We need a condenser microphone for close-miking toms, for stage and studio drummers. It should be a large-diaphragm, side-address one, on its own swivel mount. The toms sit under cymbals and next to the kick drum, so people fight spill all night. At 1 kHz I want sound from the side at least 7 dB down on the front. I also want a cymbal cut and a kick cut on the microphone itself, each with two strengths and off. Toms are loud up close: it has to take 130 dB SPL at under 1% distortion. Shaking from the stand mustn't reach the sound, and it should still work after a one-metre fall or a stray stick. On a dark stage you must see at once which side is the front.

Space is tight. Without the mount, keep it under 160 mm tall, 75 mm front to back and 60 mm wide, and under 750 g with the mount. It goes on a standard 5/8"-27 stand thread, plugs in with an ordinary three-pin XLR cable and runs on 48 V phantom power, 10 mA at most. The tilt needs to swing through at least 180 degrees and lock by hand, with no more than 50 N of push, even when a rim or another stand is in the way of your fingers. Once locked it has to hold 1.5 N m.

We'd build about 4,000 a year. We're a small pro-audio maker, used to small metal parts and bench electronics. We have no press for forming sheet or mesh, and assembly is a few people with hand tools, so everything has to be wired and screwed together where they can see it.

The designer's answer:

## What a tom kit does to it

- **Tilt load.** Suppose all 750 g sits at the head's centre, 107 mm from the pivot: 0.75 × 9.81 × 0.107 = 0.8 N m. The 1.5 N m asked for is nearly twice that, which leaves something for knocks.
- **Spill.** The capsule must hear from behind through a controlled delay, so the back of the head has to be as open as the front.
- **Shaking and falls.** The capsule needs soft support in use and hard stops in a fall.

## A barrel lying across an upright body

| Choice | Taken | Alternative | Why it loses |
|---|---|---|---|
| Head | mesh barrel, 53.5 mm wide, 65.1 mm long | upright mesh drum | with the same depth it is 65 mm wide; the limit is 60 |
| Isolation | rubber inside the neck | elastic cradle outside | 60 mm leaves 3 mm a side round the head |
| Body | open chassis, tube slid over it | boards inside a load-bearing tube | wiring would be done blind in a 42 mm bore |
| Tilt lock | bush sliding through one fork cheek | pinching the fork | the cheeks must bend through 0.4 mm of play before they grip |
| Handle | lever that lifts off a hexagon | fixed lever | the thread decides where it ends, perhaps against a rim |
| End mesh | moulded lattice | pressed wire cloth | we have no forming press |

The barrel leaves 21 mm of air between the film and the front mesh. The cable leaves straight down, so the mount's pivot stands 46.5 mm to one side. With the socket folded upright, 13.9 mm remains between its grip and the body.

## One air gap, set by one piece of film

The free diaphragm is 25 mm across, 0.05 mm from a drilled brass backplate. A spacer of exactly that thickness sets the gap. A wave spring (85 N at 2 mm) pushes the stack against the front lip of the case, and the lock ring's flange seats on the case. How hard the ring is tightened therefore doesn't change the gap.

The live area, less its holes, is 425 mm², which gives 0.00885 pF/mm × 425 / 0.05 = 75 pF. At about 35 V the plate attracts the film with roughly 2 Pa. With 60 N/m of film tension that moves the centre 1.4 microns, a small part of the gap.

Sound reaches the back through six ports and a felted foam pad, whose flow resistance sets the pattern. The plate reaches 1.25 mm under the spacer all round, where a plain rim would add 0.00885 × 3.2 × 103 / 0.056 = 52 pF that give no signal. A groove 1 mm wide and 0.5 mm deep therefore leaves the spacer only an unbroken lip of 0.25 mm, lapped level with the plate's face. The lip adds 0.00885 × 3.2 × 21.4 / 0.056 = 11 pF and the groove 1 pF, which leaves 75/87 = 86% of the voltage. For loud drums, 22 pF in series with these 87 pF make 18 pF, which against 56 pF at the amplifier's input pass 18/74 = 24% of that, or 21% of the signal in all. Distortion grows with the share of capacitance that gives no signal. The 22 and 56 pF in series count as 16 pF of it, and the rim's 12 pF make that 28 pF: 28/103 = 27% with the rim's part, 16/91 = 18% without it, so 1.55 times. With a plain rim it would be 68/143 = 48%, or 2.7 times.

## Soft in use, solid in a fall

A nylon saddle carries the capsule on a square post, which keeps its aim. The post sits in a silicone isolator in the neck, with a silicone buffer under the cap. Its square ends 1.5 mm above the cap, so only rubber carries the saddle. In a fall the saddle's foot meets the frame after 1 mm, and the post's round tip meets its hole after 0.8 mm. A 9 mm washer behind a 7.4 mm hole keeps the post in.

## A chassis that needn't be stiff alone

Two slim rails join the connector boss to the top collar and hold both boards in the open. The brass sleeve then slides up and is clamped between cap and base ring. Its section modulus is about 2,160 mm³, against 38 mm³ for both rails front to back, so the tube takes the knocks.

Two on-off-on toggles reach out at the seam under the cap, through notches open at the sleeve's top, so the sleeve slides past them. A pale badge in afterglow paint marks the front; a red one, with no light of its own, would look almost black in dim light.

## Locking the tilt without bending the fork

The lever turns an M6 stud into a nut trapped in the far cheek. The stud's flange flattens a disc spring against a hexagonal bush. The bush slides through the near cheek and squeezes two fibre washers and the arm.

- The spring goes flat in 0.2 mm, or 72 degrees of turn, at about 1,650 N.
- The washers grip at mean radii of about 5.1 and 4.2 mm. With friction of 0.25, holding 1.5 N m takes 1.5 / (0.25 × 0.0093) = 645 N.
- That needs 0.2 × 6 mm × 645 N = 0.77 N m, or 17 N at 45 mm along the lever. Flattening the spring takes about 44 N.

Pulled out 5 mm, the lever clears its 4.5 mm of hexagon and can be parked in another direction.

## Materials and processes at 4,000 a year

| Pieces | Material and process | What it asks of the shape |
|---|---|---|
| Head frame, cap | zinc, die-cast, machined, painted | draft, masked earth contacts |
| Chassis | zinc, die-cast, boss turned and broached, nickel | rails in the parting plane, thread relief |
| Cradle, socket, lever | zinc, die-cast, machined, powder-coated | cored hubs, flat friction faces |
| Knurled nut | zinc, die-cast with its ribs, turned, nickel | drafted ribs |
| End grilles | 420 stainless, injection-moulded, hardened | openings along the pull or a slide |
| Sleeve, base ring | brass, turned from tube, painted | notches open to an end |
| Case, lock ring, backplate, diaphragm ring | brass, turned; gap faces lapped | seats cut in one chucking |
| Saddle; insulator | glass-filled nylon; acetal, injection-moulded | draft |
| Isolator | silicone, compression-moulded | tapered wall |
| Diaphragm, spacer; pad; liners | polyester; foam; cloth, cut | plain outlines |
| Badge | brass sheet, laser-cut, rolled, painted white and then with afterglow paint | one thickness |
| Stud | 42CrMo4, turned, milled, hardened | radius under the flange |
| Bush, lever screw | free-cutting steel, turned, blackened | hexagon bar for the bush |
| Lever spring | stainless wire, coiled | closed ends |
| Boards | FR4, etched and soldered | switches at the edge |

We buy the centre grille's woven cloth as a cut strip and curl it by hand. The XLR insert, toggle switches, disc and wave springs, fibre washers, circlip, silicone buffer and small screws are also bought.

## Order on the bench

1. Stack the capsule in its case from behind, close it with the lock ring and test it.
2. Bond the centre grille into the frame, fit the isolator and screw on the cap.
3. Pass the saddle in through the barrel's open rear end and down into the isolator, add buffer and washer below, screw on the capsule, then close both ends of the barrel.
4. Fit connector, filter board and head to the chassis. Solder the capsule's leads, then fit and wire the main board.
5. Slide up the sleeve, tighten the base ring and bond the badge.
6. Build the mount separately and screw it on.

## Against the brief

| Target | Verdict |
|---|---|
| 160 mm tall, 75 deep, 60 wide | met: 137.3, 65.1 and 53.5 mm |
| 750 g with mount | to be weighed; the sleeve alone is about 74 g |
| 5/8"-27 stand | met: 10 mm of thread |
| Three-pin XLR | to be tested: the latch has only a 1 mm shoulder, so try several makes of plug |
| 48 V, 10 mA | open: the model has bare boards and no circuit yet. Draw it and add up its current, then test the boards |
| Tilt 180 degrees | met: 219 for the bare socket, from sleeve to arm; about 195 with a 16 mm stand tube in it, which meets the head first |
| 1.5 N m with 50 N of push | to be tested; the sum above meets it if friction is 0.25 |
| Lock with something in the way | met: the lever re-seats in 60-degree steps |
| 7 dB down at the side | to be tested; about 8 dB estimated |
| 130 dB SPL under 1% | to be tested: just under 1% at 135 dB without the rim's 12 pF means 0.56% at 130 dB, and 0.56 × 1.55 = 0.87% with them. A plain rim would give about 1.5% |
| Two cuts, two strengths and off | the switches have the three positions each; the filters' values have to be worked out with the circuit, then tested on the boards |
| Stand shaking, stick, one-metre fall | to be tested |
| Front visible in the dark | to be tested: the pale badge reflects some 70% of what light there is and the black body some 5%, so it looks 70/5 = 14 times as bright. How long its afterglow stays visible without light needs a test in the dark |
| No forming press, open assembly | met: the end lattice is moulded, the cloth is curled by hand, and both boards are wired before the sleeve goes on |

Some weak spots stay open. The distortion margin at 130 dB is small, and a spacer 10% too thin would take much of it, so its thickness needs a limit before release. Pattern and distortion both rest on assumed film tension and pad resistance, which have to be measured on the first capsules. I expect self-noise near 30 dB(A), or about 1 dB more for the signal lost at the plate's rim, and a response that falls above about 13 kHz, which suits toms better than quiet sources. Nothing is sealed; the cloth liners only catch dust and moisture.

design.py (build123d, millimetres) builds the pieces and their assembly, and ends with product, the parts list, where each made piece names the folder of its shop programs. Its other words: bodies: what moves as one, the first standing still; joins: how the copies of a body hold; joints: a tree, each at 0 in the pose drawn; after: joints that move first; holds_by: the pair that keeps a setting, or hand, or load; lifted: off the floor for this move; flexible: thin and springy; stops: copies that meet at the end of a range; springs: their two ends; cables: drawn only; order: each copy with the way it comes from, and how far; show: about six seconds of the product at work; comes_out: pulls right out; yearly: how many are made in a year; spec: the ratings, loads, sizes and flows of such a product. Part 1 of 2:

FILE: design.py
"""Side-address condenser microphone for tom drums, on a lever-locked swivel mount."""
from math import asin, atan2, cos, degrees, hypot, radians, sin, tan

from build123d import *


# Body
BODY_D, BASE_H, BASE_ROUND, SLEEVE_H, SEAM = 45, 9.5, 1.5, 41.5, 0.2
BODY_BORE, BASE_FLOOR, BASE_BORE, BASE_LIP, SLEEVE_LIP_D, SLEEVE_LIP = 42, 5, 39.5, 2, 43.6, 2.5
KEY_W, KEY_H, KEY_SLOT_W, KEY_SLOT_DEPTH = 3, 0.8, 3.3, 1.5
NOTCH_W, NOTCH_DEPTH = 5.3, 3.4
CAP_D, CAP_H, CAP_ROUND, STEP_D, STEP_H, STEP_ROUND = 47.4, 10.5, 1.4, 30, 4.7, 2
CAP_WALL, CAP_RECESS_D, CAP_HOLE_D, NECK_SEAT = 2.2, 25, 7.4, 1.2
CAP_SCREW_Z, CAP_SCREW_ANGLES, CAP_SINK_D = 5, (60, 180, 300), 4.9
BADGE_W, BADGE_H, BADGE_T, BADGE_SIDE, BADGE_ARC, BADGE_Z = 14, 17.5, 0.61, 8, 10, 37.2
FIT, PAINT_FIT, CAST_FIT, POWDER_FIT = 0.1, 0.2, 0.3, 0.5
EDGE, STOCK, DRAFT, CORE_DRAFT, CAST_ROUND = 0.3, 0.3, 1, 2, 0.4

# Head
HEAD_Z, RING_D, RING_IN, RING_OUT, RING_ROUND, RING_SCREW_X, RING_SINK_D = 113.5, 53.5, 13, 22, 0.6, 17.3, 3.7
BRIDGE_D, TOP_BRIDGE_W, LOW_BRIDGE_W, NECK_D, NECK_TOP = 52.4, 10, 16, 21.5, 25.2
GRILLE_R, CORNER_R, CROWN_R, FRONT_DEPTH, REAR_DEPTH, RIM_D, RIM_H = 24.4, 11.5, 120, 19.3, 15.8, 50.7, 7.2
MESH_PITCH, WIRE_D, WRAP_T, WRAP_ROWS, WRAP_COLUMNS = 2.3, 0.63, 1.35, 13, 59
MESH_OPEN, LATTICE_T = 1.6, 1
CLOTH = 0.3
FRAME_BORE, RIM_X, WRAP_W, WRAP_ANGLE, KEEL_W, KEEL_Z, LINER_Z = 48.9, 15, 29.6, 326, 13, 22, 4
LEAD_HOLE_D, LEAD_WAYS, LEAD_SLEEVE_L = 2, ((7.6, -4.3), (7.6, 4.3)), 12

# Capsule and its suspension
CASE_D, CASE_L, CASE_LIP, CASE_PORT_D, CASE_BORE = 33, 13.5, 1, 26, 30
LOCK_D, LOCK_PITCH, LOCK_T, LOCK_BORE, LOCK_FLANGE, LOCK_RELIEF = 30.5, 0.5, 4, 21, 1, 0.9
LOCK_SCREW_R, LOCK_SCREW_ANGLES = 12.5, (145, 215, 270)  # two for the saddle, one for the earth tag
WAVE_D, WAVE_BORE, WAVE_T, WAVES, WAVE_FREE = 29.6, 23, 0.4, 3, 3.3
FREE_D, FILM, AIR_GAP, FILM_RING_T = 25, 0.006, 0.05, 1.5
PLATE_D, PLATE_T, PLATE_HOLE_D, PLATE_HOLES = 27.5, 3, 1.5, ((4.5, 6), (7.5, 12), (10.5, 18))
PLATE_LIP, PLATE_GROOVE = 0.25, 0.5  # the spacer rests on a narrow lip, which keeps the capacitance without signal low
TERMINAL_D, TERMINAL_L, TERMINAL_TAP, TAG_T, TAG_L = 4, 3.5, 5, 0.3, 6
CUP_FLOOR, CUP_H, PORT_D, PORT_R, PORTS, PAD_D, PAD_T, PAD_ROOM = 2, 5.6, 2, 7, 6, 24, 1.5, 1
YOKE_T, YOKE_IN_R, YOKE_R, YOKE_TOP, LEDGE_W, LEDGE_L, LEDGE_H = 3, 9.5, 18.5, 7, 16, 6, 7
POST_W, POST_ROOT, POST_TIP_D, POST_PILOT_D, POST_PILOT_L, FOOT_W, FOOT_GAP = 6, 0.8, 5.8, 2.4, 16.5, 12.5, 1
POST_GAP = 1.5  # the post's square ends above the cap, so only rubber carries the capsule until the foot meets the keel
ISOLATOR_W, ISOLATOR_H, ISOLATOR_ROUND, ISOLATOR_TAPER, SQUEEZE = 11.5, 10.5, 3, 3, 0.3
BUFFER_D, BUFFER_T, POST_WASHER_D, POST_WASHER_T = 10, 2, 9, 0.8  # the washer is wider than the cap's hole, so the saddle can't pull out

# Chassis, connector and boards
BOSS_D, BOSS_PITCH, BOSS_Z, BOSS_L, RELIEF_D, RELIEF_W = 22, 1, 3, 22.5, 20.5, 2  # M22 x 1
HUB_D, HUB_TOP, HUB_PAD_X, INSERT_SCREW_Z = 24, 28, 12.5, 25.2
XLR_BORE, XLR_DEPTH, XLR_KEY_W, XLR_KEY_R, LATCH_D, LATCH_Z, LATCH_W = 16, 15, 3, 8.6, 19.2, 3, 2  # XLR, IEC 61076-2-103
XLR_PIN_D, XLR_PIN_L, XLR_PINS, INSERT_L, SOLDER_CUP_L = 2.4, 12, ((0, -3.8), (0, 3.8), (-3.8, 0)), 12.5, 3
RAIL_IN, RAIL_OUT, RAIL_T, COLLAR_D, COLLAR_Z, COLLAR_H, LUG_W, LUG_H = 16, 20.6, 5, 41.8, 67, 6.5, 5.5, 4.5
BOARD_T, FILTER_D, FILTER_W, FILTER_HOLES = 1.6, 40, 31, ((0, -13), (0, 13))
MAIN_W, MAIN_H, MAIN_Z, MAIN_HOLES = 39, 24, 47.5, ((-16.5, -3), (16.5, 0))
LEAD_D, PAD_PITCH, CAPSULE_PADS_X, LINK_PADS_X, MAIN_PADS_Y = 0.9, 3.7, 3.5, 16.5, 9.8

# Filter switches
TOGGLE_ANGLE, TOGGLE_R, TOGGLE_Z, TOGGLE_L, TOGGLE_TIP_D, THROW = 235, 18.5, 66.8, 8.8, 2.8, 12
TOGGLE_ANGLES = (TOGGLE_ANGLE, 360 - TOGGLE_ANGLE)  # the high-pass switch mirrors the low-pass one
SWITCH_W, SWITCH_H, SWITCH_L, SWITCH_FACE, BUSH_D, BUSH_L = 8.2, 5.2, 8.6, 2.6, 4.8, 4.4
SWITCH_PIN_D, SWITCH_PINS = 0.8, ((-10, -2.54), (-10, 0), (-10, 2.54), (-5, -2.54), (-5, 2.54))

# Mount
HEADING, LEAN = 4.5, 5.7
NUT_D, NUT_H, NUT_RIBS, NUT_BEVEL, RIB_H = 36.2, 8.5, 72, 0.7, 0.5
SPIGOT_D, SPIGOT_H, NUT_RECESS_D, NUT_RECESS_H = 26, 8.3, 30, 5
CLIP_GROOVE_D, CLIP_GROOVE_W, CLIP_T, CLIP_Z = 24.9, 1.3, 1.2, 13.9  # DIN 471 26 x 1.2
CRADLE_D, CRADLE_H, BELLY_Z, CRADLE_TOP_IN, CRADLE_FOOT_IN = 45.4, 9, 6.3, 2, 4.4
CRADLE_BORE, CRADLE_FLOOR, CLIP_ROOM_D, ARM_POCKET = 26.4, 5, 37, (8, 5.5, 6)
ARM_BLEND, NOSE_X, BLADE_R, BLADE_ROUND, RIB_ANGLE, PIVOT_X, PIVOT_Z = 4, 26.5, 8.2, 0.7, 24, 46.5, 17.1
STEM_D, CHEEK_R, SLOT_TOP, CHEEK_BOSS_D = 17.8, 8.6, 10.4, 14
ARM_W, BLADE_T, SLOT_W, CHEEK_Y = 17, 6.8, 8.6, 10
GRIP_D, GRIP_Z, SOCKET_L, GRIP_RIBS = 20.2, 18.4, 32.7, 48
STAND_D, STAND_PITCH, STAND_DEPTH, STAND_DRILL, STAND_DRILL_DEPTH = 15.875, 25.4 / 27, 10, 15, 12  # 5/8-27 UNS
FIBRE_D, FIBRE_T, SPOT_D, PIVOT_HOLE_D, FORK_PLAY, THRUST_L = 14, 1, 18, 6.2, 0.4, 6.9
NUT_AF, TRAP_AF, NUT_SEAT_Y, FAR_CHEEK_Y, BRACE_W, SLOT_ROUND = 10, 10.7, 7, 13.5, 3.5, 0.8
STUD_D, STUD_PITCH, STUD_L, STUD_THREAD, STUD_TAP, STUD_DRILL = 6, 1, 25, 10, 5.3, 6.1
STUD_HEAD_D, STUD_HEAD_L, STUD_FLANGE, STUD_ROOT, HEX_AF, HEX_L = 10.8, 8, 1, 0.2, 9, 4.8
DISC_D, DISC_T, DISC_FREE = 12.5, 1, 1.2
LEVER_HUB_D, LEVER_L, LEVER_ROOT_W, LEVER_TIP_W, LEVER_ROUND = 14.4, 52.8, 8.6, 7.8, 0.7
LEVER_HUB_L, LEVER_ROOT_T, LEVER_TIP_T, LEVER_WALL, LEVER_GAP = 20.5, 9, 5, 2.5, 1.5
PANEL_W, PANEL_FROM, PANEL_TO, PANEL_DEPTH, HEAD_ROOM_D, SCREW_HEAD_D, SCREW_KEY = 3.8, 7.2, 24, 0.5, 8.6, 7, 3
ENGAGE, WEB, WEB_HOLE_D, PULL, SHOULDER_D, SHOULDER_L, GUIDE_D, HEAD_ROOM_H = 4.5, 1.5, 4.5, 5, 4, 11, 7.2, 1
SCREW_HEAD_H, SCREW_TIP_L, SCREW_NECK_D, SCREW_NECK_W, SCREW_KEY_DEPTH, PILOT_DEPTH = 3, 4.5, 2.3, 1.3, 1.8, 2.2
SPRING_D, SPRING_WIRE, SPRING_COILS, SPRING_FREE = 5.6, 0.5, 5, 12.5

BASE_Z = NUT_H + CRADLE_H
SLEEVE_Z = BASE_Z + BASE_H
CAP_Z = SLEEVE_Z + SLEEVE_H
CAP_SEAT = CAP_H + STEP_H - NECK_SEAT
NECK_Z = CAP_Z + CAP_SEAT
NECK_FOOT = HEAD_Z - NECK_Z
FILTER_Z = TOGGLE_Z - SWITCH_H / 2 - BOARD_T
STACK_D = CASE_BORE - FIT
FILM_Z = LOCK_FLANGE + CASE_L - CASE_LIP - FILM_RING_T - FILM
PLATE_Z = FILM_Z - AIR_GAP - PLATE_T
CUP_Z = PLATE_Z - PAD_ROOM - CUP_FLOOR
POST_SHOULDER = NECK_FOOT - POST_GAP
POST_TIP_L = POST_GAP + CAP_WALL + BUFFER_T - SQUEEZE
GUIDE_AF = NUT_AF + FIT / 2  # for bright hexagon bar, h11
EYE_Z = PIVOT_Z - NUT_H
FACE_Y = (SLOT_W - FORK_PLAY) / 2 - FIBRE_T
CLAMP_GRIP = DISC_T + THRUST_L + FIBRE_T + FACE_Y + NUT_SEAT_Y - FORK_PLAY / 2
WEB_Z = STUD_HEAD_L - LEVER_GAP
PULL_STOP = WEB_Z + SHOULDER_L - PULL
SPRING_L = SHOULDER_L - WEB
BADGE_R = BODY_D / 2 + FIT / 2

CUT, KEEP = Mode.SUBTRACT, Mode.INTERSECT
MID, MIN, MAX = Align.CENTER, Align.MIN, Align.MAX
UP = (MID, MID, MIN)


def rod(d, z0, z1, draft=0, mode=Mode.ADD):
    """A round feature about z, d across at z0, that narrows by its draft toward z1."""
    length = abs(z1 - z0)
    with Locations(Location((0, 0, z0), (0 if z1 > z0 else 180, 0, 0))):
        if draft:
            Cone(d / 2, d / 2 - length * tan(radians(draft)), length, align=UP, mode=mode)
        else:
            Cylinder(d / 2, length, align=UP, mode=mode)


def bore(d, z0, z1, draft=0):
    rod(d, z0, z1, draft, CUT)


def rims(builder, *levels):
    """The circular edges about z at these heights, smallest first."""
    circles = builder.edges().filter_by(GeomType.CIRCLE).filter_by(Plane.XY)
    return circles.filter_by(lambda e: any(abs(e.arc_center.Z - z) < 0.001 for z in levels)).sort_by(SortBy.RADIUS)


def radial(angle, r, z):
    """A place on a cylinder about z, looking outward."""
    return Rot(0, 0, angle) * Pos(r, 0, z) * Rot(0, 90, 0)


def row(count, pitch):
    return [(k - (count - 1) / 2) * pitch for k in range(count)]


def make_ring(d, hole, t):
    with BuildPart() as ring:
        rod(d, 0, t)
        bore(hole, 0, t)
    return ring.part


RING_HOLES = [Pos(x, 0, 0) * radial(a, RING_D / 2, 0) for x in (-RING_SCREW_X, RING_SCREW_X) for a in (270, 90)]
NECK_HOLES = [Pos(x, 0, -NECK_FOOT) * Rot(180, 0, 0) for x in row(2, (NECK_D + ISOLATOR_W) / 2)]
LOCK_HOLES = [Pos(Vector(LOCK_SCREW_R, 0).rotate(Axis.Z, a)) * Rot(180, 0, 0) for a in LOCK_SCREW_ANGLES]
LEAD_HOLES = [Pos(x, y, -NECK_FOOT) * Rot(180, 0, 0) for x, y in LEAD_WAYS]
POST_END = radial(180, POST_SHOULDER + POST_TIP_L, 0)
RIM_HOLES = [radial(a, RIM_D / 2, RING_SCREW_X - RIM_X) for a in (270, 90)]
CAP_HOLES = [radial(a, CAP_D / 2, CAP_SCREW_Z) for a in CAP_SCREW_ANGLES]
COLLAR_HOLES = [radial(a, COLLAR_D / 2, CAP_Z + CAP_SCREW_Z - BOSS_Z) for a in CAP_SCREW_ANGLES]
LUG_HOLES = [Pos(x, y, FILTER_Z - BOSS_Z) for x, y in FILTER_HOLES]
RAIL_HOLES = [Pos(0, y, 0) * radial(0, RAIL_T / 2, MAIN_Z - BOSS_Z + z) for y, z in MAIN_HOLES]
INSERT_HOLE = radial(0, HUB_PAD_X, INSERT_SCREW_Z)
EYE_SIDES = [Pos(PIVOT_X, 0, 0) * radial(a, FACE_Y, EYE_Z) for a in (90, 270)]


# Head

def isolator_block():
    with BuildPart() as block:
        with BuildSketch():
            Rectangle(ISOLATOR_W, ISOLATOR_W)
        extrude(amount=ISOLATOR_H, taper=ISOLATOR_TAPER)
        fillet(block.edges().group_by(Axis.Z)[1], ISOLATOR_ROUND)
    return block.part


def frame_cores():
    """The frame's hollows: each half of the barrel with a seat for its end grille, and the isolator's seat."""
    with BuildPart() as barrel:
        rod(FRAME_BORE, 0, RIM_X, -0.8)
        with BuildSketch():  # a keel stays between the ends of the centre grille
            with Locations((0, -KEEL_Z)):
                Rectangle(KEEL_W, KEEL_W, align=(MID, MAX))
        extrude(amount=RIM_X, taper=0.8, mode=CUT)
        fillet(barrel.edges().filter_by_position(Axis.Z, 1, RIM_X - 1).filter_by_position(Axis.Y, -RING_D, -1), CAST_ROUND)
        rod(RIM_D + CAST_FIT - 2 * RIM_H * tan(radians(CORE_DRAFT)), RIM_X, 2 * RING_OUT, -CORE_DRAFT)
        fillet(rims(barrel, RIM_X)[-1], CAST_ROUND)
    return [*[Rot(0, 0, a) * Rot(90, 0, 0) * barrel.part for a in (90, 270)], Pos(0, 0, -NECK_FOOT) * isolator_block()]


def head_frame_casting():
    with BuildPart() as frame:
        with BuildSketch():  # two rings across the barrel, drafted both ways from the parting
            with GridLocations(RING_IN + RING_OUT, 0, 2, 1):
                Trapezoid(RING_OUT - RING_IN + 2 * RING_D * tan(radians(DRAFT)), 2 * RING_D, 90 - DRAFT)
        extrude(amount=RING_D, both=True)
        Cylinder(RING_D / 2, 3 * RING_OUT, rotation=(0, 90, 0), mode=KEEP)
        fillet(frame.edges().filter_by(GeomType.ELLIPSE), RING_ROUND)
        split(bisect_by=Plane.XZ, keep=Keep.BOTTOM)
        mirror(about=Plane.XZ)
        with BuildSketch(Plane.YZ):  # bridges
            Rectangle(TOP_BRIDGE_W, RING_D, align=(MID, MIN))
            Rectangle(LOW_BRIDGE_W, RING_D, align=(MID, MAX))
            Circle(BRIDGE_D / 2, mode=KEEP)
        extrude(amount=RING_SCREW_X, both=True)
        with BuildSketch(Plane.XZ) as neck:
            Polygon((0, -NECK_FOOT), (NECK_D / 2, -NECK_FOOT), (NECK_D / 2, -NECK_TOP), (0, 0.5 - NECK_TOP), align=None)
            fillet(neck.vertices().group_by(Axis.X)[-1].sort_by(Axis.Y)[-1], CAST_ROUND)
        revolve()
        add(frame_cores(), mode=CUT)
    return frame.part


def make_head_frame():
    with BuildPart() as frame:
        add(head_frame_casting())
        with Locations(RING_HOLES):
            CounterSinkHole(1.8 / 2, RING_SINK_D / 2, 3, 90)
        with Locations(NECK_HOLES):
            Hole(2.5 / 2, ISOLATOR_H)  # M2.5
        with Locations(LEAD_HOLES):
            Hole(LEAD_HOLE_D / 2, ISOLATOR_H)
    return frame.part


def meridian(depth, inset):
    """An end grille from pole to rim, inset under its outer face: crown, corner and skirt."""
    reach = GRILLE_R - CORNER_R
    tilt = degrees(asin(reach / (CROWN_R - CORNER_R)))
    with BuildLine() as line:
        crown = CenterArc((0, depth - CROWN_R), CROWN_R - inset, 90, -tilt)
        corner = JernArc(crown @ 1, crown % 1, CORNER_R - inset, tilt + DRAFT - 90)
        PolarLine(corner @ 1, (corner @ 1).Y / cos(radians(DRAFT)), DRAFT - 90)
    return line.wire()


def dome(depth, inset, arc=360):
    path = meridian(depth, inset)
    with BuildPart() as solid:
        with BuildSketch(Plane.XZ):
            with BuildLine():
                add(path)
                Polyline(path @ 1, (0, 0), path @ 0)
            make_face()
        revolve(revolution_arc=arc)
    return solid.part


def dome_cells(depth, size):
    """Squares of a weave drawn over a quarter of the dome: the axis (0, 1, 2) that each faces most, its corners and its normal."""
    path, wires = meridian(depth, 0), [(k + 0.5) * MESH_PITCH for k in range(15)]

    def drawn(u, v):
        at = path @ (hypot(u, v) / path.length)
        return Vector(at.X, 0, at.Y).rotate(Axis.Z, degrees(atan2(v, u)))

    for u, v in [(u, v) for u in wires for v in wires if hypot(u, v) < path.length - RIM_H]:
        normal = (drawn(u + 1, v) - drawn(u - 1, v)).cross(drawn(u, v + 1) - drawn(u, v - 1))
        facing = [round(n, 2) for n in normal]
        yield facing.index(max(facing)), [drawn(u + a * size / 2, v + b * size / 2) for a, b in ((-1, -1), (1, -1), (1, 1), (-1, 1))], normal


def dome_openings(depth, axis, size=MESH_OPEN):
    """The drafted openings of that quarter which run along one axis. A side that would undercut its bar is set square to the wall."""
    pull = Vector([k == axis for k in range(3)])
    for _, corners, normal in [cell for cell in dome_cells(depth, size) if cell[0] == axis]:
        plane = Plane(sum(corners) / 4, z_dir=pull)
        opening = Solid.extrude(Face(Wire.make_polygon([p.project_to_plane(plane) - pull * 3 * LATTICE_T for p in corners])), pull * 5 * LATTICE_T)
        opening = opening.draft(opening.faces().sort_by(Axis(plane.location))[1:-1], plane, -DRAFT)
        for a, b in zip(corners, corners[1:] + corners[:1]):
            side = Plane(a, z_dir=normal.cross(b - a))
            if side.z_dir.dot(pull) > 0.2:
                opening = opening.split(side)
        yield opening


def grille_rim():
    with BuildPart() as rim:
        rod(RIM_D, RIM_H, 0, CORE_DRAFT)
        chamfer(rims(rim, 0, RIM_H), EDGE)
    return rim.part


def make_end_grille(depth):
    with BuildPart() as grille:
        add(dome(depth, 0, 90))
        add(dome(depth, LATTICE_T), mode=CUT)
        add([opening for axis in range(3) for opening in dome_openings(depth, axis)], mode=CUT, clean=False)
        with BuildPart(mode=Mode.PRIVATE) as rim:
            add(grille_rim())
            add(dome(depth, LATTICE_T), mode=CUT)
            Box(RIM_D, RIM_D, RIM_D, align=MIN, mode=KEEP)
        add(rim.part, clean=False)
        quarter, other = grille.part, grille.part.mirror(Plane.XZ)
        add([other, Rot(0, 0, 180) * quarter, Rot(0, 0, 180) * other], clean=False)
        with Locations(RIM_HOLES):
            Hole(1.6 / 2, 3)  # M1.6
    return grille.part


def make_front_grille():
    return make_end_grille(FRONT_DEPTH)


def make_rear_grille():
    return make_end_grille(REAR_DEPTH)


def make_end_liner(depth):
    with BuildPart() as liner:
        add(dome(depth, LATTICE_T))
        add(dome(depth, LATTICE_T + CLOTH), mode=CUT)
        split(bisect_by=Plane.XY.offset(LINER_Z))
    return liner.part


def make_front_liner():
    return make_end_liner(FRONT_DEPTH)


def make_rear_liner():
    return make_end_liner(REAR_DEPTH)


def wrap(r, t):
    """A strip rolled about z, with its middle toward +x."""
    with BuildPart() as strip:
        with BuildSketch(Plane.XZ.rotated((0, 0, -WRAP_ANGLE / 2))):
            with Locations((r - t / 2, 0)):
                Rectangle(t, WRAP_W)
        revolve(revolution_arc=WRAP_ANGLE)
    return strip.part


def crimped_wire(crests):
    with BuildPart() as wire:
        with BuildLine():
            path = Polyline(crests)
        with BuildSketch(Plane(path @ 0, z_dir=path % 0)):
            Circle(WIRE_D / 2)
        sweep(transition=Transition.RIGHT)
        add(wrap(GRILLE_R + 1, WRAP_T + 2), mode=KEEP)
    return wire.solid()

def make_centre_grille():
    """A strip of plain-woven wire cloth, curled inside the rings: an arch whose ends stand against the keel."""
    r, crimp = GRILLE_R - WRAP_T / 2, (WRAP_T - WIRE_D) / 2
    angles, levels = row(WRAP_COLUMNS + 2, degrees(MESH_PITCH / r)), row(WRAP_ROWS + 2, MESH_PITCH)
    warp = [crimped_wire([Vector(r + crimp * (-1) ** (i + k), 0).rotate(Axis.Z, a) for i, a in enumerate(angles)]) for k in (0, 1)]
    weft = [crimped_wire([Vector(r - crimp * (-1) ** (j + k), 0, z) for j, z in enumerate(levels)]) for k in (0, 1)]
    return Compound([Pos(0, 0, levels[j]) * warp[j % 2] for j in range(1, WRAP_ROWS + 1)] +
                    [Rot(0, 0, angles[i]) * weft[i % 2] for i in range(1, WRAP_COLUMNS + 1)])


def make_centre_liner():
    return wrap(GRILLE_R - WRAP_T, CLOTH)


# Capsule

def make_isolator():
    with BuildPart() as isolator:
        add(isolator_block())
        with BuildSketch():
            RectangleRounded(POST_W - SQUEEZE, POST_W - SQUEEZE, CAST_ROUND)
        extrude(amount=ISOLATOR_H, mode=CUT)
    return isolator.part

def make_saddle():
    back, foot = Plane.XY.offset(-YOKE_T), FOOT_GAP - KEEL_Z
    with BuildPart() as saddle:
        with BuildSketch(back) as yoke:
            Circle(YOKE_R)
            Circle(YOKE_IN_R, mode=CUT)
            split(bisect_by=Plane.YZ.offset(-YOKE_TOP), keep=Keep.BOTTOM)
            fillet(yoke.vertices(), 1)
        extrude(amount=YOKE_T)
        with BuildSketch(back) as ledge:  # it lies under the case, and its foot stops on the frame's keel in a fall
            with Locations((foot, 0)):
                Trapezoid(LEDGE_W, LEDGE_H, degrees(atan2(2 * LEDGE_H, LEDGE_W - FOOT_W)), rotation=90, align=(MID, MAX))
            Circle(CASE_D / 2 + FIT, mode=CUT)
            fillet(ledge.vertices(), CAST_ROUND)
        extrude(amount=YOKE_T + LEDGE_L, taper=DRAFT)
        with BuildSketch(Plane.YZ.offset(-POST_SHOULDER)) as post:  # square, so that the capsule keeps its aim
            Trapezoid(POST_W, POST_W, 90 - DRAFT)
            fillet(post.vertices().group_by(Axis.Y)[-1], POST_ROOT)
        extrude(amount=POST_SHOULDER - YOKE_R)
        fillet(saddle.edges(Select.NEW).filter_by(lambda edge: edge.center().Z > 1 - YOKE_T and edge.center().X > foot - 1), POST_ROOT)
        with Locations(POST_END):
            rod(POST_TIP_D, -POST_TIP_L, 0, DRAFT / 2)
            bore(POST_PILOT_D, 0, -POST_PILOT_L, DRAFT / 2)
        with Locations(LOCK_HOLES[:2]):
            Hole(2.3 / 2)
    return saddle.part


def make_capsule_case():
    with BuildPart() as case:
        rod(CASE_D, 0, CASE_L)
        chamfer(rims(case, 0, CASE_L), EDGE)
        bore(CASE_PORT_D, 0, CASE_L)
        bore(CASE_BORE, 0, CASE_L - CASE_LIP)
        bore(LOCK_D, 0, LOCK_T)  # M30.5 x 0.5
    return case.part


def make_insulator():
    with BuildPart() as cup:
        rod(STACK_D - FIT, CUP_H, 0, 0.6)
        bore(PLATE_D + 2 * FIT, CUP_H, CUP_FLOOR + PAD_ROOM)
        bore(PAD_D, CUP_H, CUP_FLOOR)
        fillet([*rims(cup, CUP_FLOOR), rims(cup, CUP_FLOOR + PAD_ROOM)[-1]], CAST_ROUND)
        Hole(TERMINAL_D / 2 + FIT)
        with PolarLocations(PORT_R, PORTS):
            Hole(PORT_D / 2)
    return cup.part


def make_damping_pad():
    return make_ring(PAD_D, TERMINAL_D, PAD_T)


def make_backplate():
    with BuildPart() as plate:
        rod(PLATE_D, 0, PLATE_T)
        chamfer(rims(plate, 0), EDGE)
        add(Pos(0, 0, PLATE_T - PLATE_GROOVE) * make_ring(PLATE_D - 2 * PLATE_LIP, FREE_D, PLATE_GROOVE), mode=CUT)
        rod(TERMINAL_D, 0, -TERMINAL_L)  # it stands out of the insulator, so the tag is clamped on brass
        Hole(1.6 / 2)
        bore(2, -TERMINAL_L, TERMINAL_TAP - TERMINAL_L)  # M2
        for r, count in PLATE_HOLES:
            with PolarLocations(r, count):
                Hole(PLATE_HOLE_D / 2)
    return plate.part


def make_spacer():
    return make_ring(STACK_D, FREE_D, AIR_GAP)


def make_diaphragm():
    with BuildPart() as film:
        rod(STACK_D, 0, FILM)
    return film.part


def make_diaphragm_ring():
    with BuildPart() as ring:
        add(make_ring(STACK_D, FREE_D, FILM_RING_T))
        chamfer(rims(ring, FILM_RING_T)[-1], EDGE)
    return ring.part


def make_lock_ring():
    """Its flange seats on the case, so the wave spring alone presses the stack. A pin spanner turns it by the screw holes."""
    with BuildPart() as ring:
        rod(CASE_D, 0, LOCK_FLANGE)
        rod(CASE_BORE - 2 * FIT, LOCK_FLANGE, LOCK_FLANGE + LOCK_RELIEF)
        rod(LOCK_D, LOCK_FLANGE + LOCK_RELIEF, LOCK_T)  # M30.5 x 0.5
        chamfer(rims(ring, LOCK_T), EDGE)
        Hole(LOCK_BORE / 2)
        with Locations(LOCK_HOLES):
            Hole(2 / 2)  # M2
    return ring.part


# Body

def cap_casting():
    with BuildPart() as cap:
        rod(CAP_D, 0, CAP_H, DRAFT)
        fillet(rims(cap, CAP_H), CAP_ROUND)
        rod(STEP_D, CAP_H, CAP_H + STEP_H, DRAFT)
        fillet(rims(cap, CAP_H + STEP_H), STEP_ROUND)
        bore(BODY_BORE - 2 * STOCK, 0, CAP_H - CAP_WALL, CORE_DRAFT)
        bore(CAP_RECESS_D, 0, CAP_SEAT - CAP_WALL, 3)
        fillet([rims(cap, CAP_H)[0], rims(cap, CAP_H - CAP_WALL)[-1], rims(cap, CAP_SEAT - CAP_WALL)[0]], CAST_ROUND)
        bore(NECK_D + CAST_FIT, CAP_SEAT, CAP_H + STEP_H)
        Hole(CAP_HOLE_D / 2)
        with Locations([(hole.position.X, 0) for hole in NECK_HOLES]):
            Hole(2.9 / 2)
        with Locations(LEAD_WAYS):
            Hole((LEAD_HOLE_D + POWDER_FIT) / 2)
        with Locations([radial(a, 0, TOGGLE_Z - CAP_Z) for a in TOGGLE_ANGLES]):
            bore(NOTCH_W, 0, CAP_D)
    return cap.part


def make_cap():
    with BuildPart() as cap:
        add(cap_casting())
        bore(BODY_BORE, 0, CAP_H - CAP_WALL)
        bore(SLEEVE_LIP_D + PAINT_FIT, 0, SLEEVE_LIP + EDGE)
        with Locations(CAP_HOLES):
            CounterSinkHole(2.7 / 2, CAP_SINK_D / 2, 4, 90)
    return cap.part


def chassis_cores():
    """The cast bores of collar and boss."""
    with BuildPart() as cores:
        rod(2 * RAIL_IN, COLLAR_Z + COLLAR_H, COLLAR_Z - 1, 2.5)
        rod(XLR_BORE - 2 * STOCK, -STOCK, HUB_TOP + 1, DRAFT)
    return cores.solids().sort_by(Axis.Z, reverse=True)


def chassis_casting():
    top, seat = COLLAR_Z + COLLAR_H, FILTER_Z - BOSS_Z
    with BuildPart() as chassis:
        with BuildSketch(Plane.YZ) as rails:
            Polygon((0, BOSS_L), (RAIL_IN, BOSS_L), (RAIL_OUT, HUB_TOP), (RAIL_OUT, COLLAR_Z + 2), (RAIL_IN, COLLAR_Z + 2),
                    (RAIL_IN, seat), (RAIL_IN - LUG_W, seat), (RAIL_IN - LUG_W, seat - LUG_H), (RAIL_IN, seat - LUG_H),
                    (RAIL_IN, HUB_TOP + 2), (RAIL_IN - 3, HUB_TOP - 1), (0, HUB_TOP - 1), align=None)
            mirror(about=Plane.YZ)
            with Locations([(hole.position.Y, hole.position.Z) for hole in RAIL_HOLES]):
                Circle(LUG_W / 2)
            fillet(rails.vertices(), CAST_ROUND)
        extrude(amount=RAIL_T / 2, both=True)
        with BuildSketch(Plane.XZ):  # collar and hub, coned toward the window for draft
            Polygon((0, COLLAR_Z - 1), (COLLAR_D / 2, COLLAR_Z + EDGE), (COLLAR_D / 2, top - EDGE), (COLLAR_D / 2 - EDGE, top), (0, top), align=None)
            Polygon((0, -STOCK), (BOSS_D / 2 + STOCK, -STOCK), (BOSS_D / 2 + STOCK, BOSS_L - 1), (HUB_D / 2, BOSS_L),
                    (HUB_D / 2, HUB_TOP), (0, HUB_TOP + 1), align=None)
        revolve()
        with Locations((COLLAR_D / 2, 0, COLLAR_Z + EDGE)):  # key for the sleeve
            Box(SLEEVE_LIP_D - COLLAR_D - EDGE, KEY_W, KEY_H, align=UP)
        with Locations(INSERT_HOLE):
            rod(4.5, 0, -3, -3)
        add(chassis_cores(), mode=CUT)
    return chassis.part


def make_chassis():
    with BuildPart() as chassis:
        add(chassis_casting())
        with BuildSketch(Plane.XZ):  # mouth, thread, relief and latch groove
            Polygon((0, 0), (0, -1), (HUB_D / 2, -1), (HUB_D / 2, BOSS_L), (RELIEF_D / 2, BOSS_L), (RELIEF_D / 2, BOSS_L - RELIEF_W),
                    (BOSS_D / 2, BOSS_L - RELIEF_W), (BOSS_D / 2, 0.7), (BOSS_D / 2 - 0.7, 0), align=None)
            with Locations((0, LATCH_Z)):
                Rectangle(LATCH_D / 2, LATCH_W, align=MIN)
        revolve(mode=CUT)
        bore(XLR_BORE, 0, HUB_TOP + 1)
        Box(XLR_KEY_R, XLR_KEY_W, HUB_TOP + 1, align=(MIN, MID, MIN), mode=CUT)
        with Locations(COLLAR_HOLES):
            Hole(2.5 / 2, RAIL_T + 1)  # M2.5
        with Locations(LUG_HOLES + RAIL_HOLES):
            Hole(2 / 2, RAIL_T)  # M2
        with Locations(INSERT_HOLE):
            Hole(2.2 / 2, RAIL_T)
    return chassis.part


def make_sleeve():
    with BuildPart() as sleeve:
        rod(BODY_D, 0, SLEEVE_H)
        chamfer(rims(sleeve, 0, SLEEVE_H), SEAM)
        rod(SLEEVE_LIP_D, SLEEVE_H, SLEEVE_H + SLEEVE_LIP)
        chamfer(rims(sleeve, SLEEVE_H + SLEEVE_LIP), EDGE)
        Hole(BODY_BORE / 2)
        with Locations([Location((0, 0, SLEEVE_H - NOTCH_DEPTH), a) for a in TOGGLE_ANGLES]):
            Box(BODY_D, NOTCH_W, SLEEVE_H, align=(MIN, MID, MIN), mode=CUT)
        with Locations((0, 0, SLEEVE_H + SLEEVE_LIP)):
            Box(BODY_D, KEY_SLOT_W, KEY_SLOT_DEPTH, align=(MIN, MID, MAX), mode=CUT)
    return sleeve.part


def make_base_ring():
    with BuildPart() as ring:
        rod(BODY_D, 0, BASE_H)
        fillet(rims(ring, 0), BASE_ROUND)
        chamfer(rims(ring, BASE_H), SEAM)
        rod(BODY_BORE - PAINT_FIT, BASE_H, BASE_H + BASE_LIP)
        chamfer(rims(ring, BASE_H + BASE_LIP), EDGE)
        bore(BASE_BORE, BASE_FLOOR, BASE_H + BASE_LIP)
        Hole(BOSS_D / 2)  # M22 x 1
    return ring.part


def shield():
    with BuildSketch() as outline:
        with BuildLine():
            side = Polyline((0, BADGE_H), (BADGE_W / 2, BADGE_H), (BADGE_W / 2, BADGE_H - BADGE_SIDE))
            RadiusArc(side @ 1, (0, 0), BADGE_ARC)
            mirror(about=Plane.YZ)
        make_face()
    return outline.sketch


def make_badge():
    with BuildPart() as badge:
        with BuildSketch(Plane.YZ):
            add(shield())
        extrude(amount=BODY_D, dir=(1, 0, 0))
        add(make_ring(2 * (BADGE_R + BADGE_T), 2 * BADGE_R, BODY_D), mode=KEEP)
    return badge.part


def make_filter_board():
    with BuildPart() as board:
        with BuildSketch():
            Circle(FILTER_D / 2)
            Rectangle(2 * FILTER_D, FILTER_W, mode=KEEP)
            with Locations(FILTER_HOLES):
                Circle(2.2 / 2, mode=CUT)
            with Locations([Rot(0, 0, a) * Pos(TOGGLE_R + x, y) for a in TOGGLE_ANGLES for x, y in SWITCH_PINS]):
                Circle(SWITCH_PIN_D / 2 + FIT, mode=CUT)
        extrude(amount=BOARD_T)
    return board.part


def make_main_board():
    with BuildPart() as board:
        with BuildSketch():
            RectangleRounded(MAIN_W, MAIN_H, 1)
            with Locations(MAIN_HOLES):
                Circle(2.2 / 2, mode=CUT)
        extrude(amount=BOARD_T)
    return board.part


# Mount

def belly(d):
    """Half the section of the cradle's ring or arm."""
    r = d / 2
    with BuildSketch() as section:
        with BuildLine():
            Polyline((r - CRADLE_TOP_IN, CRADLE_H), (0, CRADLE_H), (0, 0), (r - CRADLE_FOOT_IN, 0))
            RadiusArc((r - CRADLE_FOOT_IN, 0), (r, BELLY_Z), -9)
            RadiusArc((r, BELLY_Z), (r - CRADLE_TOP_IN, CRADLE_H), -3)
        make_face()
    return section.sketch


def cradle_casting():
    foot, crest = EYE_Z - BLADE_R, Vector(PIVOT_X, EYE_Z) + Vector(0, BLADE_R).rotate(Axis.Z, RIB_ANGLE)
    with BuildPart() as cradle:
        with BuildSketch(Plane.XZ):  # blade, with its rib rising to the eye
            with BuildLine():
                rib = PolarLine(crest, PIVOT_X - NOSE_X, 180 + RIB_ANGLE)
                Polyline(rib @ 1, (NOSE_X, foot), (PIVOT_X, foot))
                TangentArc((PIVOT_X, foot), crest, tangent=(1, 0))
            make_face()
        extrude(amount=BLADE_T / 2, both=True)
        fillet(cradle.edges().filter_by(Plane.XZ), BLADE_ROUND)
        with BuildSketch(Plane.YZ):  # its draft, from a stepped parting
            Polygon((0, 0), (BLADE_T / 2 - 0.15, 0), (BLADE_T / 2, BELLY_Z), (BLADE_T / 2, EYE_Z), (BLADE_T / 2 - 0.2, 2 * EYE_Z), (0, 2 * EYE_Z), align=None)
            mirror(about=Plane.YZ)
        extrude(amount=2 * PIVOT_X, mode=KEEP)
        with BuildSketch(Plane.YZ):  # arm
            add(belly(ARM_W))
            mirror(about=Plane.YZ)
        extrude(amount=NOSE_X, dir=(1, 0, 0))
        with BuildSketch(Plane((NOSE_X, 0, 0), (0, -1, 0), (-1, 0, 0))):
            add(belly(ARM_W))
        revolve(axis=Axis((NOSE_X, 0, 0), (0, 0, 1)), revolution_arc=180)
        split(bisect_by=Plane.XY.offset(foot))
        with BuildSketch(Plane.XZ):  # ring
            add(belly(CRADLE_D))
        revolve()
        fillet(cradle.edges().filter_by(GeomType.BSPLINE).filter_by_position(Axis.X, 0, CRADLE_D / 2), ARM_BLEND)
        bore(CRADLE_BORE, 0, CRADLE_FLOOR, -4)
        bore(CLIP_ROOM_D, CRADLE_H, CRADLE_FLOOR, 5)
        fillet(rims(cradle, CRADLE_FLOOR)[-1], 0.8)
        with BuildSketch():  # the arm is cored from below
            with Locations((NOSE_X - 1, 0)):
                SlotOverall(*ARM_POCKET[:2])
        extrude(amount=ARM_POCKET[2], taper=5, mode=CUT)
        with Locations(EYE_SIDES):  # flat friction faces and a cored lead
            bore(SPOT_D, 0, BLADE_T)
            bore(PIVOT_HOLE_D - 2 * STOCK, 0, -FACE_Y, 6)
    return cradle.part


def make_cradle():
    with BuildPart() as cradle:
        add(cradle_casting())
        with Locations(EYE_SIDES[0]):
            Hole(PIVOT_HOLE_D / 2)
    return cradle.part


def ribbed(d, ribs, z0, z1, bevel):
    """A grip with straight ribs, drafted from z0 toward z1 and bevelled at both ends."""
    star = [Vector(d / 2 - RIB_H * (k % 2), 0).rotate(Axis.Z, 180 * k / ribs) for k in range(2 * ribs)]
    with BuildPart() as grip:
        for z in (z0, z1):
            with BuildSketch(Plane.XY.offset(z)):
                Polygon(*[p * (1 - 2 * abs(z - z0) * tan(radians(DRAFT)) / d) for p in star], align=None)
        loft(ruled=True)
        with BuildSketch(Plane.XZ) as blank:
            with Locations((0, min(z0, z1))):
                Rectangle(d / 2 + FIT, abs(z1 - z0), align=MIN)
            chamfer(blank.vertices().group_by(Axis.X)[-1], bevel + FIT)
        revolve(mode=KEEP)
    return grip.part


def knurled_nut_casting():
    with BuildPart() as nut:
        add(ribbed(NUT_D, NUT_RIBS, NUT_H, 0, NUT_BEVEL))
        rod(SPIGOT_D + 2 * STOCK, NUT_H + SPIGOT_H, NUT_H, -DRAFT)
        bore(BOSS_D - BOSS_PITCH - STOCK, NUT_H + SPIGOT_H, NUT_RECESS_H, CORE_DRAFT)
        bore(NUT_RECESS_D, 0, NUT_RECESS_H, 3)
        fillet([rims(nut, NUT_RECESS_H)[-1], rims(nut, NUT_H)[0]], CAST_ROUND)
    return nut.part


def make_knurled_nut():
    with BuildPart() as nut:
        add(knurled_nut_casting())
        for z, d, length in ((NUT_H, SPIGOT_D, SPIGOT_H), (CLIP_Z, CLIP_GROOVE_D, CLIP_GROOVE_W)):
            add(Pos(0, 0, z) * make_ring(NUT_D, d, length), mode=CUT)
        chamfer(rims(nut, NUT_H + SPIGOT_H)[-1], EDGE)
        Hole(BOSS_D / 2)  # M22 x 1
    return nut.part


def fork_core():
    with BuildPart() as core:
        with BuildSketch(Plane.YZ) as blade:
            with Locations((0, SLOT_TOP - STOCK)):
                Trapezoid(SLOT_W + STOCK, 2 * STEM_D, 90 - 1.3, align=(MID, MAX))
            fillet(blade.vertices(), CAST_ROUND)
        extrude(amount=STEM_D, both=True)
    return core.part


def stand_socket_casting():
    with BuildPart() as socket:
        add(ribbed(GRIP_D, GRIP_RIBS, GRIP_Z, SOCKET_L, (GRIP_D - STEM_D) / 2))
        with BuildPart():  # stem, rounded about the pivot
            rod(STEM_D, -STEM_D, GRIP_Z)
            with BuildSketch(Plane.XZ):
                Circle(CHEEK_R)
                Rectangle(GRIP_D, SOCKET_L, align=(MID, MIN))
            extrude(amount=STEM_D, both=True, taper=DRAFT, mode=KEEP)
        with BuildPart():  # the arm is clamped to the far cheek, whose boss has two braces
            with BuildSketch(Plane.XZ.offset(-FAR_CHEEK_Y)):
                Circle(CHEEK_BOSS_D / 2)
                Rectangle(CHEEK_BOSS_D, GRIP_Z, align=(MID, MIN))
                SlotCenterPoint((0, GRIP_Z), (0, SLOT_TOP + 1), CHEEK_BOSS_D - 2 * BRACE_W, mode=CUT)
            extrude(amount=FAR_CHEEK_Y - 1, taper=-1.5)
            split(bisect_by=Plane((0, FAR_CHEEK_Y, SLOT_TOP), z_dir=(0, -1, -1)))
        with Locations(radial(270, 0, 0)):
            rod(CHEEK_BOSS_D, CHEEK_Y, 1, -1.5)
        for flats, mouth, depth in ((TRAP_AF, -FAR_CHEEK_Y, FAR_CHEEK_Y - NUT_SEAT_Y), (NUT_AF - STOCK, CHEEK_Y, -CHEEK_Y)):  # for nut and thrust bush
            with BuildSketch(Plane.XZ.offset(mouth)):
                RegularPolygon(flats / 2, 6, major_radius=False, rotation=30)
            extrude(amount=depth, taper=1.5, mode=CUT)
        add(fork_core(), mode=CUT)
        bore(STAND_DRILL - 2 * STOCK, SOCKET_L, SLOT_TOP + 3, CORE_DRAFT)
        fillet(rims(socket, SLOT_TOP + 3), 1.5)
    return socket.part

def make_stand_socket():
    with BuildPart() as socket:
        add(stand_socket_casting())
        with BuildSketch(Plane.YZ):
            RectangleRounded(SLOT_W, 2 * SLOT_TOP, SLOT_ROUND)
        extrude(amount=GRIP_D, both=True, mode=CUT)
        with BuildSketch(Plane.XZ):  # the thrust bush's guide is broached parallel
            RegularPolygon(GUIDE_AF / 2, 6, major_radius=False, rotation=30)
        extrude(amount=CHEEK_Y, mode=CUT)
        with Locations(radial(90, 0, 0)):
            Hole(PIVOT_HOLE_D / 2)
        bore(STAND_DRILL, SOCKET_L, SOCKET_L - STAND_DRILL_DEPTH)
        bore(STAND_DRILL, SOCKET_L - STAND_DRILL_DEPTH, SOCKET_L - STAND_DRILL_DEPTH - 1, 59)
        bore(STAND_D, SOCKET_L, SOCKET_L - STAND_DEPTH)  # 5/8-27 UNS
    return socket.part

def lever_casting():
    face = Plane.XY.offset(LEVER_HUB_L)
    with BuildPart() as lever:
        with BuildSketch(face) as handle:
            Trapezoid(LEVER_ROOT_W, LEVER_L, degrees(atan2(2 * LEVER_L, LEVER_ROOT_W - LEVER_TIP_W)), align=(MID, MIN))
            fillet(handle.vertices().group_by(Axis.Y)[-1], 1.2)
        extrude(amount=-LEVER_ROOT_T, taper=1.5)
        split(bisect_by=Plane((0, LEVER_L, LEVER_HUB_L - LEVER_TIP_T), z_dir=(0, LEVER_TIP_T - LEVER_ROOT_T, LEVER_L)))
        fillet(lever.edges().group_by(Axis.Z)[-1], LEVER_ROUND)
        with BuildPart() as hub:
            rod(LEVER_HUB_D, LEVER_HUB_L, 0, 0.7)
            fillet(rims(hub, LEVER_HUB_L), LEVER_ROUND)
        with BuildSketch(face):  # sunk panel
            with Locations((0, PANEL_FROM)):
                RectangleRounded(PANEL_W, PANEL_TO - PANEL_FROM, 1, align=(MID, MIN))
        extrude(amount=-PANEL_DEPTH, taper=20, mode=CUT)
        with BuildSketch(face.offset(-LEVER_ROOT_T)):  # hollow back
            SlotCenterPoint((0, (LEVER_L + LEVER_HUB_D / 2) / 2), (0, LEVER_L - LEVER_TIP_W / 2), LEVER_ROOT_W / 2)
        extrude(amount=LEVER_ROOT_T - LEVER_WALL, taper=3, mode=CUT)
        fillet(lever.edges(Select.LAST).group_by(Axis.Z)[-1], CAST_ROUND)
        bore(STUD_HEAD_D + POWDER_FIT, 0, WEB_Z - ENGAGE, CORE_DRAFT)
        with BuildSketch(Plane.XY.offset(WEB_Z - ENGAGE)):
            RegularPolygon((HEX_AF + POWDER_FIT) / 2, 6, major_radius=False)
        extrude(amount=ENGAGE, taper=1.2, mode=CUT)
        bore(WEB_HOLE_D, WEB_Z, WEB_Z + WEB, -CORE_DRAFT)
        bore(GUIDE_D - STOCK, LEVER_HUB_L, WEB_Z + WEB, CORE_DRAFT)
        bore(HEAD_ROOM_D, LEVER_HUB_L, LEVER_HUB_L - HEAD_ROOM_H, CORE_DRAFT)
    return lever.part


def make_lever():
    with BuildPart() as lever:
        add(lever_casting())
        bore(GUIDE_D, LEVER_HUB_L, PULL_STOP)  # the screw's head guides the lever as it is pulled out
        bore(GUIDE_D, PULL_STOP, PULL_STOP - 1, 59)
    return lever.part


def make_clamp_stud():
    with BuildPart() as stud:
        with BuildSketch(Plane.XY.offset(STUD_HEAD_L)):
            RegularPolygon(HEX_AF / 2, 6, major_radius=False)
        extrude(amount=-HEX_L)
        rod(HEX_AF + 2 * EDGE, STUD_HEAD_L, 0, -45, KEEP)
        rod(STUD_HEAD_D, 0, STUD_HEAD_L - HEX_L)  # the lever's skirt rides on this collar
        rod(DISC_D, 0, STUD_FLANGE)
        rod(STUD_D, 0, -STUD_L)  # M6
        fillet(rims(stud, 0)[0], STUD_ROOT)
        chamfer(rims(stud, -STUD_L), 2 * EDGE)
        bore(2.5, STUD_HEAD_L, STUD_HEAD_L - STUD_DRILL)
        bore(3, STUD_HEAD_L, STUD_HEAD_L - STUD_TAP)  # M3
    return stud.part


def make_thrust_bush():
    """It slides through the near cheek, so that the stud squeezes the arm without bending the fork."""
    with BuildPart() as bush:
        with BuildSketch():
            RegularPolygon(NUT_AF / 2, 6, major_radius=False)
        extrude(amount=THRUST_L)
        Hole(PIVOT_HOLE_D / 2)
    return bush.part


def make_lever_screw():
    with BuildPart() as screw:
        rod(SCREW_HEAD_D, 0, SCREW_HEAD_H)
        fillet(rims(screw, SCREW_HEAD_H), 2 * EDGE)
        rod(SHOULDER_D, 0, -SHOULDER_L)
        with Locations((0, 0, -SHOULDER_L)):
            rod(SCREW_NECK_D, 0, -SCREW_NECK_W)
            rod(3, -SCREW_NECK_W, -SCREW_TIP_L)  # M3
        chamfer(rims(screw, -SHOULDER_L - SCREW_TIP_L), EDGE)
        with BuildSketch(Plane.XY.offset(SCREW_HEAD_H)):  # for a hexagon key, ISO 2936
            RegularPolygon((SCREW_KEY + FIT / 2) / 2, 6, major_radius=False)
        extrude(amount=-SCREW_KEY_DEPTH, mode=CUT)
        with Locations((0, 0, SCREW_HEAD_H - PILOT_DEPTH)):
            bore(SCREW_KEY + FIT, 0, PILOT_DEPTH)
            bore(SCREW_KEY + FIT, 0, -0.9, 59)
    return screw.part


def make_lever_spring():
    return make_ring(SPRING_D, SPRING_D - 2 * SPRING_WIRE, SPRING_L)


# Bought parts

def cross_recess(d, top):
    with Locations(Location((0, 0, top), (-90, 0, 0))):
        for a, b in ((1.2 * d, 0.3 * d), (0.3 * d, 1.2 * d)):
            Wedge(a, 0.5 * d, b, 0.3 * a, 0.3 * b, 0.7 * a, 0.7 * b, align=(MID, MIN, MID), mode=CUT)


def make_pan_screw(d, length):
    with BuildPart() as screw:
        rod(2 * d, 0, 0.8 * d)
        fillet(rims(screw, 0.8 * d), 0.45 * d)
        rod(d, 0, -length)
        cross_recess(d, 0.8 * d)
    return screw.part


def make_sunk_screw(d, length, head):
    with BuildPart() as screw:
        rod(head, 0, (d - head) / 2, 45)
        rod(d, 0, -length)
        cross_recess(d, 0)
    return screw.part


def make_clamp_nut():
    with BuildPart() as nut:
        with BuildSketch():
            RegularPolygon(NUT_AF / 2, 6, major_radius=False)
        extrude(amount=5.2)
        Hole(STUD_D / 2)
    return nut.part


def make_circlip():
    with BuildPart() as clip:
        with BuildSketch():
            with Locations((-0.6, 0)):
                Circle(CLIP_GROOVE_D / 2 + 2.5)
            with Locations([(14.4, y) for y in row(2, 6)]):  # lugs for the pliers
                Circle(2.2)
                Circle(1, mode=CUT)
            Circle(CLIP_GROOVE_D / 2, mode=CUT)
            Rectangle(NUT_D, 2, align=(MIN, MID), mode=CUT)
        extrude(amount=CLIP_T)
    return clip.part


def make_wave_spring():
    rise = CUP_Z - LOCK_T - WAVE_T + 2 * FIT
    with BuildPart() as spring:
        edges = [Spline([Vector(d / 2, 0, rise * (1 - cos(radians(WAVES * a))) / 2).rotate(Axis.Z, a) for a in range(0, 360, 15)], periodic=True)
                 for d in (WAVE_D, WAVE_BORE)]
        extrude(Face.make_surface_from_curves(*edges), WAVE_T, (0, 0, 1))
    return spring.part


def make_solder_tag():
    with BuildPart() as tag:
        rod(4, 0, TAG_T)
        Box(TAG_L, 2, TAG_T, align=(MAX, MID, MIN))
        Hole(2.2 / 2)
    return tag.part


def make_xlr_insert():
    with BuildPart() as insert:
        rod(XLR_BORE - FIT, 0, INSERT_L)
        Box(XLR_KEY_R, XLR_KEY_W - 2 * FIT, INSERT_L, align=(MIN, MID, MIN))
        with Locations(XLR_PINS):
            rod(XLR_PIN_D, -XLR_PIN_L, INSERT_L + SOLDER_CUP_L)
        fillet(rims(insert, -XLR_PIN_L), 1)
        with Locations(radial(0, XLR_KEY_R, INSERT_SCREW_Z - XLR_DEPTH)):
            Hole(2 / 2, 5.5)  # M2
    return insert.part


def make_switch():
    with BuildPart() as switch:
        with Locations((-SWITCH_FACE, 0)):
            Box(SWITCH_L, SWITCH_W, SWITCH_H, align=(MAX, MID, MID))
        with Locations(radial(0, -SWITCH_FACE, 0)):
            rod(BUSH_D, 0, BUSH_L)
            bore(3, 0, BUSH_L)
        with Locations(SWITCH_PINS):
            rod(SWITCH_PIN_D, 0, -SWITCH_H)
    return switch.part


def make_toggle():
    with BuildPart() as toggle:
        Sphere(1.47)
        with Locations(radial(0, TOGGLE_L, 0)):
            Sphere(TOGGLE_TIP_D / 2)
            rod(TOGGLE_TIP_D - FIT, 0, -TOGGLE_L, 2.3)
    return toggle.part


HEAD = Pos(0, 0, HEAD_Z)
FRONT, REAR = HEAD * Rot(0, -90, 0), HEAD * Rot(0, 90, 0)
SIGNAL_TAG, EARTH_TAG = FRONT * Pos(0, 0, PLATE_Z - TERMINAL_L) * Rot(180, 0, 0), FRONT * LOCK_HOLES[2]
CHASSIS, CAP = Pos(0, 0, BOSS_Z), Pos(0, 0, CAP_Z)
MAIN = Location(Plane((RAIL_T / 2, 0, MAIN_Z), (0, 1, 0), (1, 0, 0)))
SWITCHES = [Rot(0, 0, a) * Pos(TOGGLE_R, 0, TOGGLE_Z) for a in TOGGLE_ANGLES]
PIVOT = Rot(0, 0, HEADING) * Pos(PIVOT_X, 0, PIVOT_Z)
AXLE = PIVOT * Rot(90, 0, 0)
THRUST = AXLE * Pos(0, 0, FACE_Y + FIBRE_T)
STUD = THRUST * Pos(0, 0, THRUST_L + DISC_T) * Rot(0, 0, -LEAN)

if __name__ == "__main__":
    tag_screw, screw, neck_screw = make_pan_screw(2, 4), make_pan_screw(2, 6), make_pan_screw(2.5, 8)
    ring_screw, cap_screw = make_sunk_screw(1.6, 3, 3), make_sunk_screw(2.5, 8, 4.7)
    tag, switch, toggle, fibre = make_solder_tag(), make_switch(), make_toggle(), make_ring(FIBRE_D, 6.4, FIBRE_T)
    assembly = Compound(children=[
        HEAD * make_head_frame(),  # Head frame-1
        FRONT * Pos(0, 0, RIM_X) * make_front_grille(),  # Front grille-1
        REAR * Pos(0, 0, RIM_X) * make_rear_grille(),  # Rear grille-1
        FRONT * make_centre_grille(),  # Centre grille-1
        FRONT * Pos(0, 0, RIM_X) * make_front_liner(),  # Front liner-1
        REAR * Pos(0, 0, RIM_X) * make_rear_liner(),  # Rear liner-1
        FRONT * make_centre_liner(),  # Centre liner-1
        *[HEAD * hole * Pos(0, 0, (3 - RING_SINK_D) / 2) * Rot(0, 0, 45) * ring_screw for hole in RING_HOLES],  # Ring screw
        *[Pos(x, y, NECK_Z - CAP_WALL - EDGE) * make_ring(LEAD_HOLE_D + FIT, LEAD_D, LEAD_SLEEVE_L) for x, y in LEAD_WAYS],  # Lead sleeve
        Pos(0, 0, NECK_Z) * make_isolator(),  # Isolator-1
        FRONT * make_saddle(),  # Saddle-1
        Pos(0, 0, NECK_Z - CAP_WALL - BUFFER_T) * make_ring(BUFFER_D, POST_W, BUFFER_T),  # Buffer-1
        FRONT * POST_END * make_ring(POST_WASHER_D, 3.2, POST_WASHER_T),  # Post washer-1
        FRONT * POST_END * Pos(0, 0, POST_WASHER_T) * make_pan_screw(2.9, 13),  # Post screw-1
        FRONT * Pos(0, 0, LOCK_FLANGE) * make_capsule_case(),  # Capsule case-1
        FRONT * Pos(0, 0, FILM_Z + FILM) * make_diaphragm_ring(),  # Diaphragm ring-1
        FRONT * Pos(0, 0, FILM_Z) * make_diaphragm(),  # Diaphragm-1
        FRONT * Pos(0, 0, PLATE_Z + PLATE_T) * make_spacer(),  # Spacer-1
        FRONT * Pos(0, 0, PLATE_Z) * make_backplate(),  # Backplate-1
        FRONT * Pos(0, 0, CUP_Z + CUP_FLOOR) * make_damping_pad(),  # Damping pad-1
        FRONT * Pos(0, 0, CUP_Z) * make_insulator(),  # Insulator-1
        FRONT * Pos(0, 0, LOCK_T) * make_wave_spring(),  # Wave spring-1
        FRONT * make_lock_ring(),  # Lock ring-1
        *[place * tag for place in (SIGNAL_TAG, EARTH_TAG)],  # Solder tag
        *[place * Pos(0, 0, TAG_T) * tag_screw for place in (SIGNAL_TAG, EARTH_TAG)],  # Tag screw
        *[FRONT * hole * Pos(0, 0, YOKE_T) * screw for hole in LOCK_HOLES[:2]],  # Capsule screw
        CAP * make_cap(),  # Cap-1
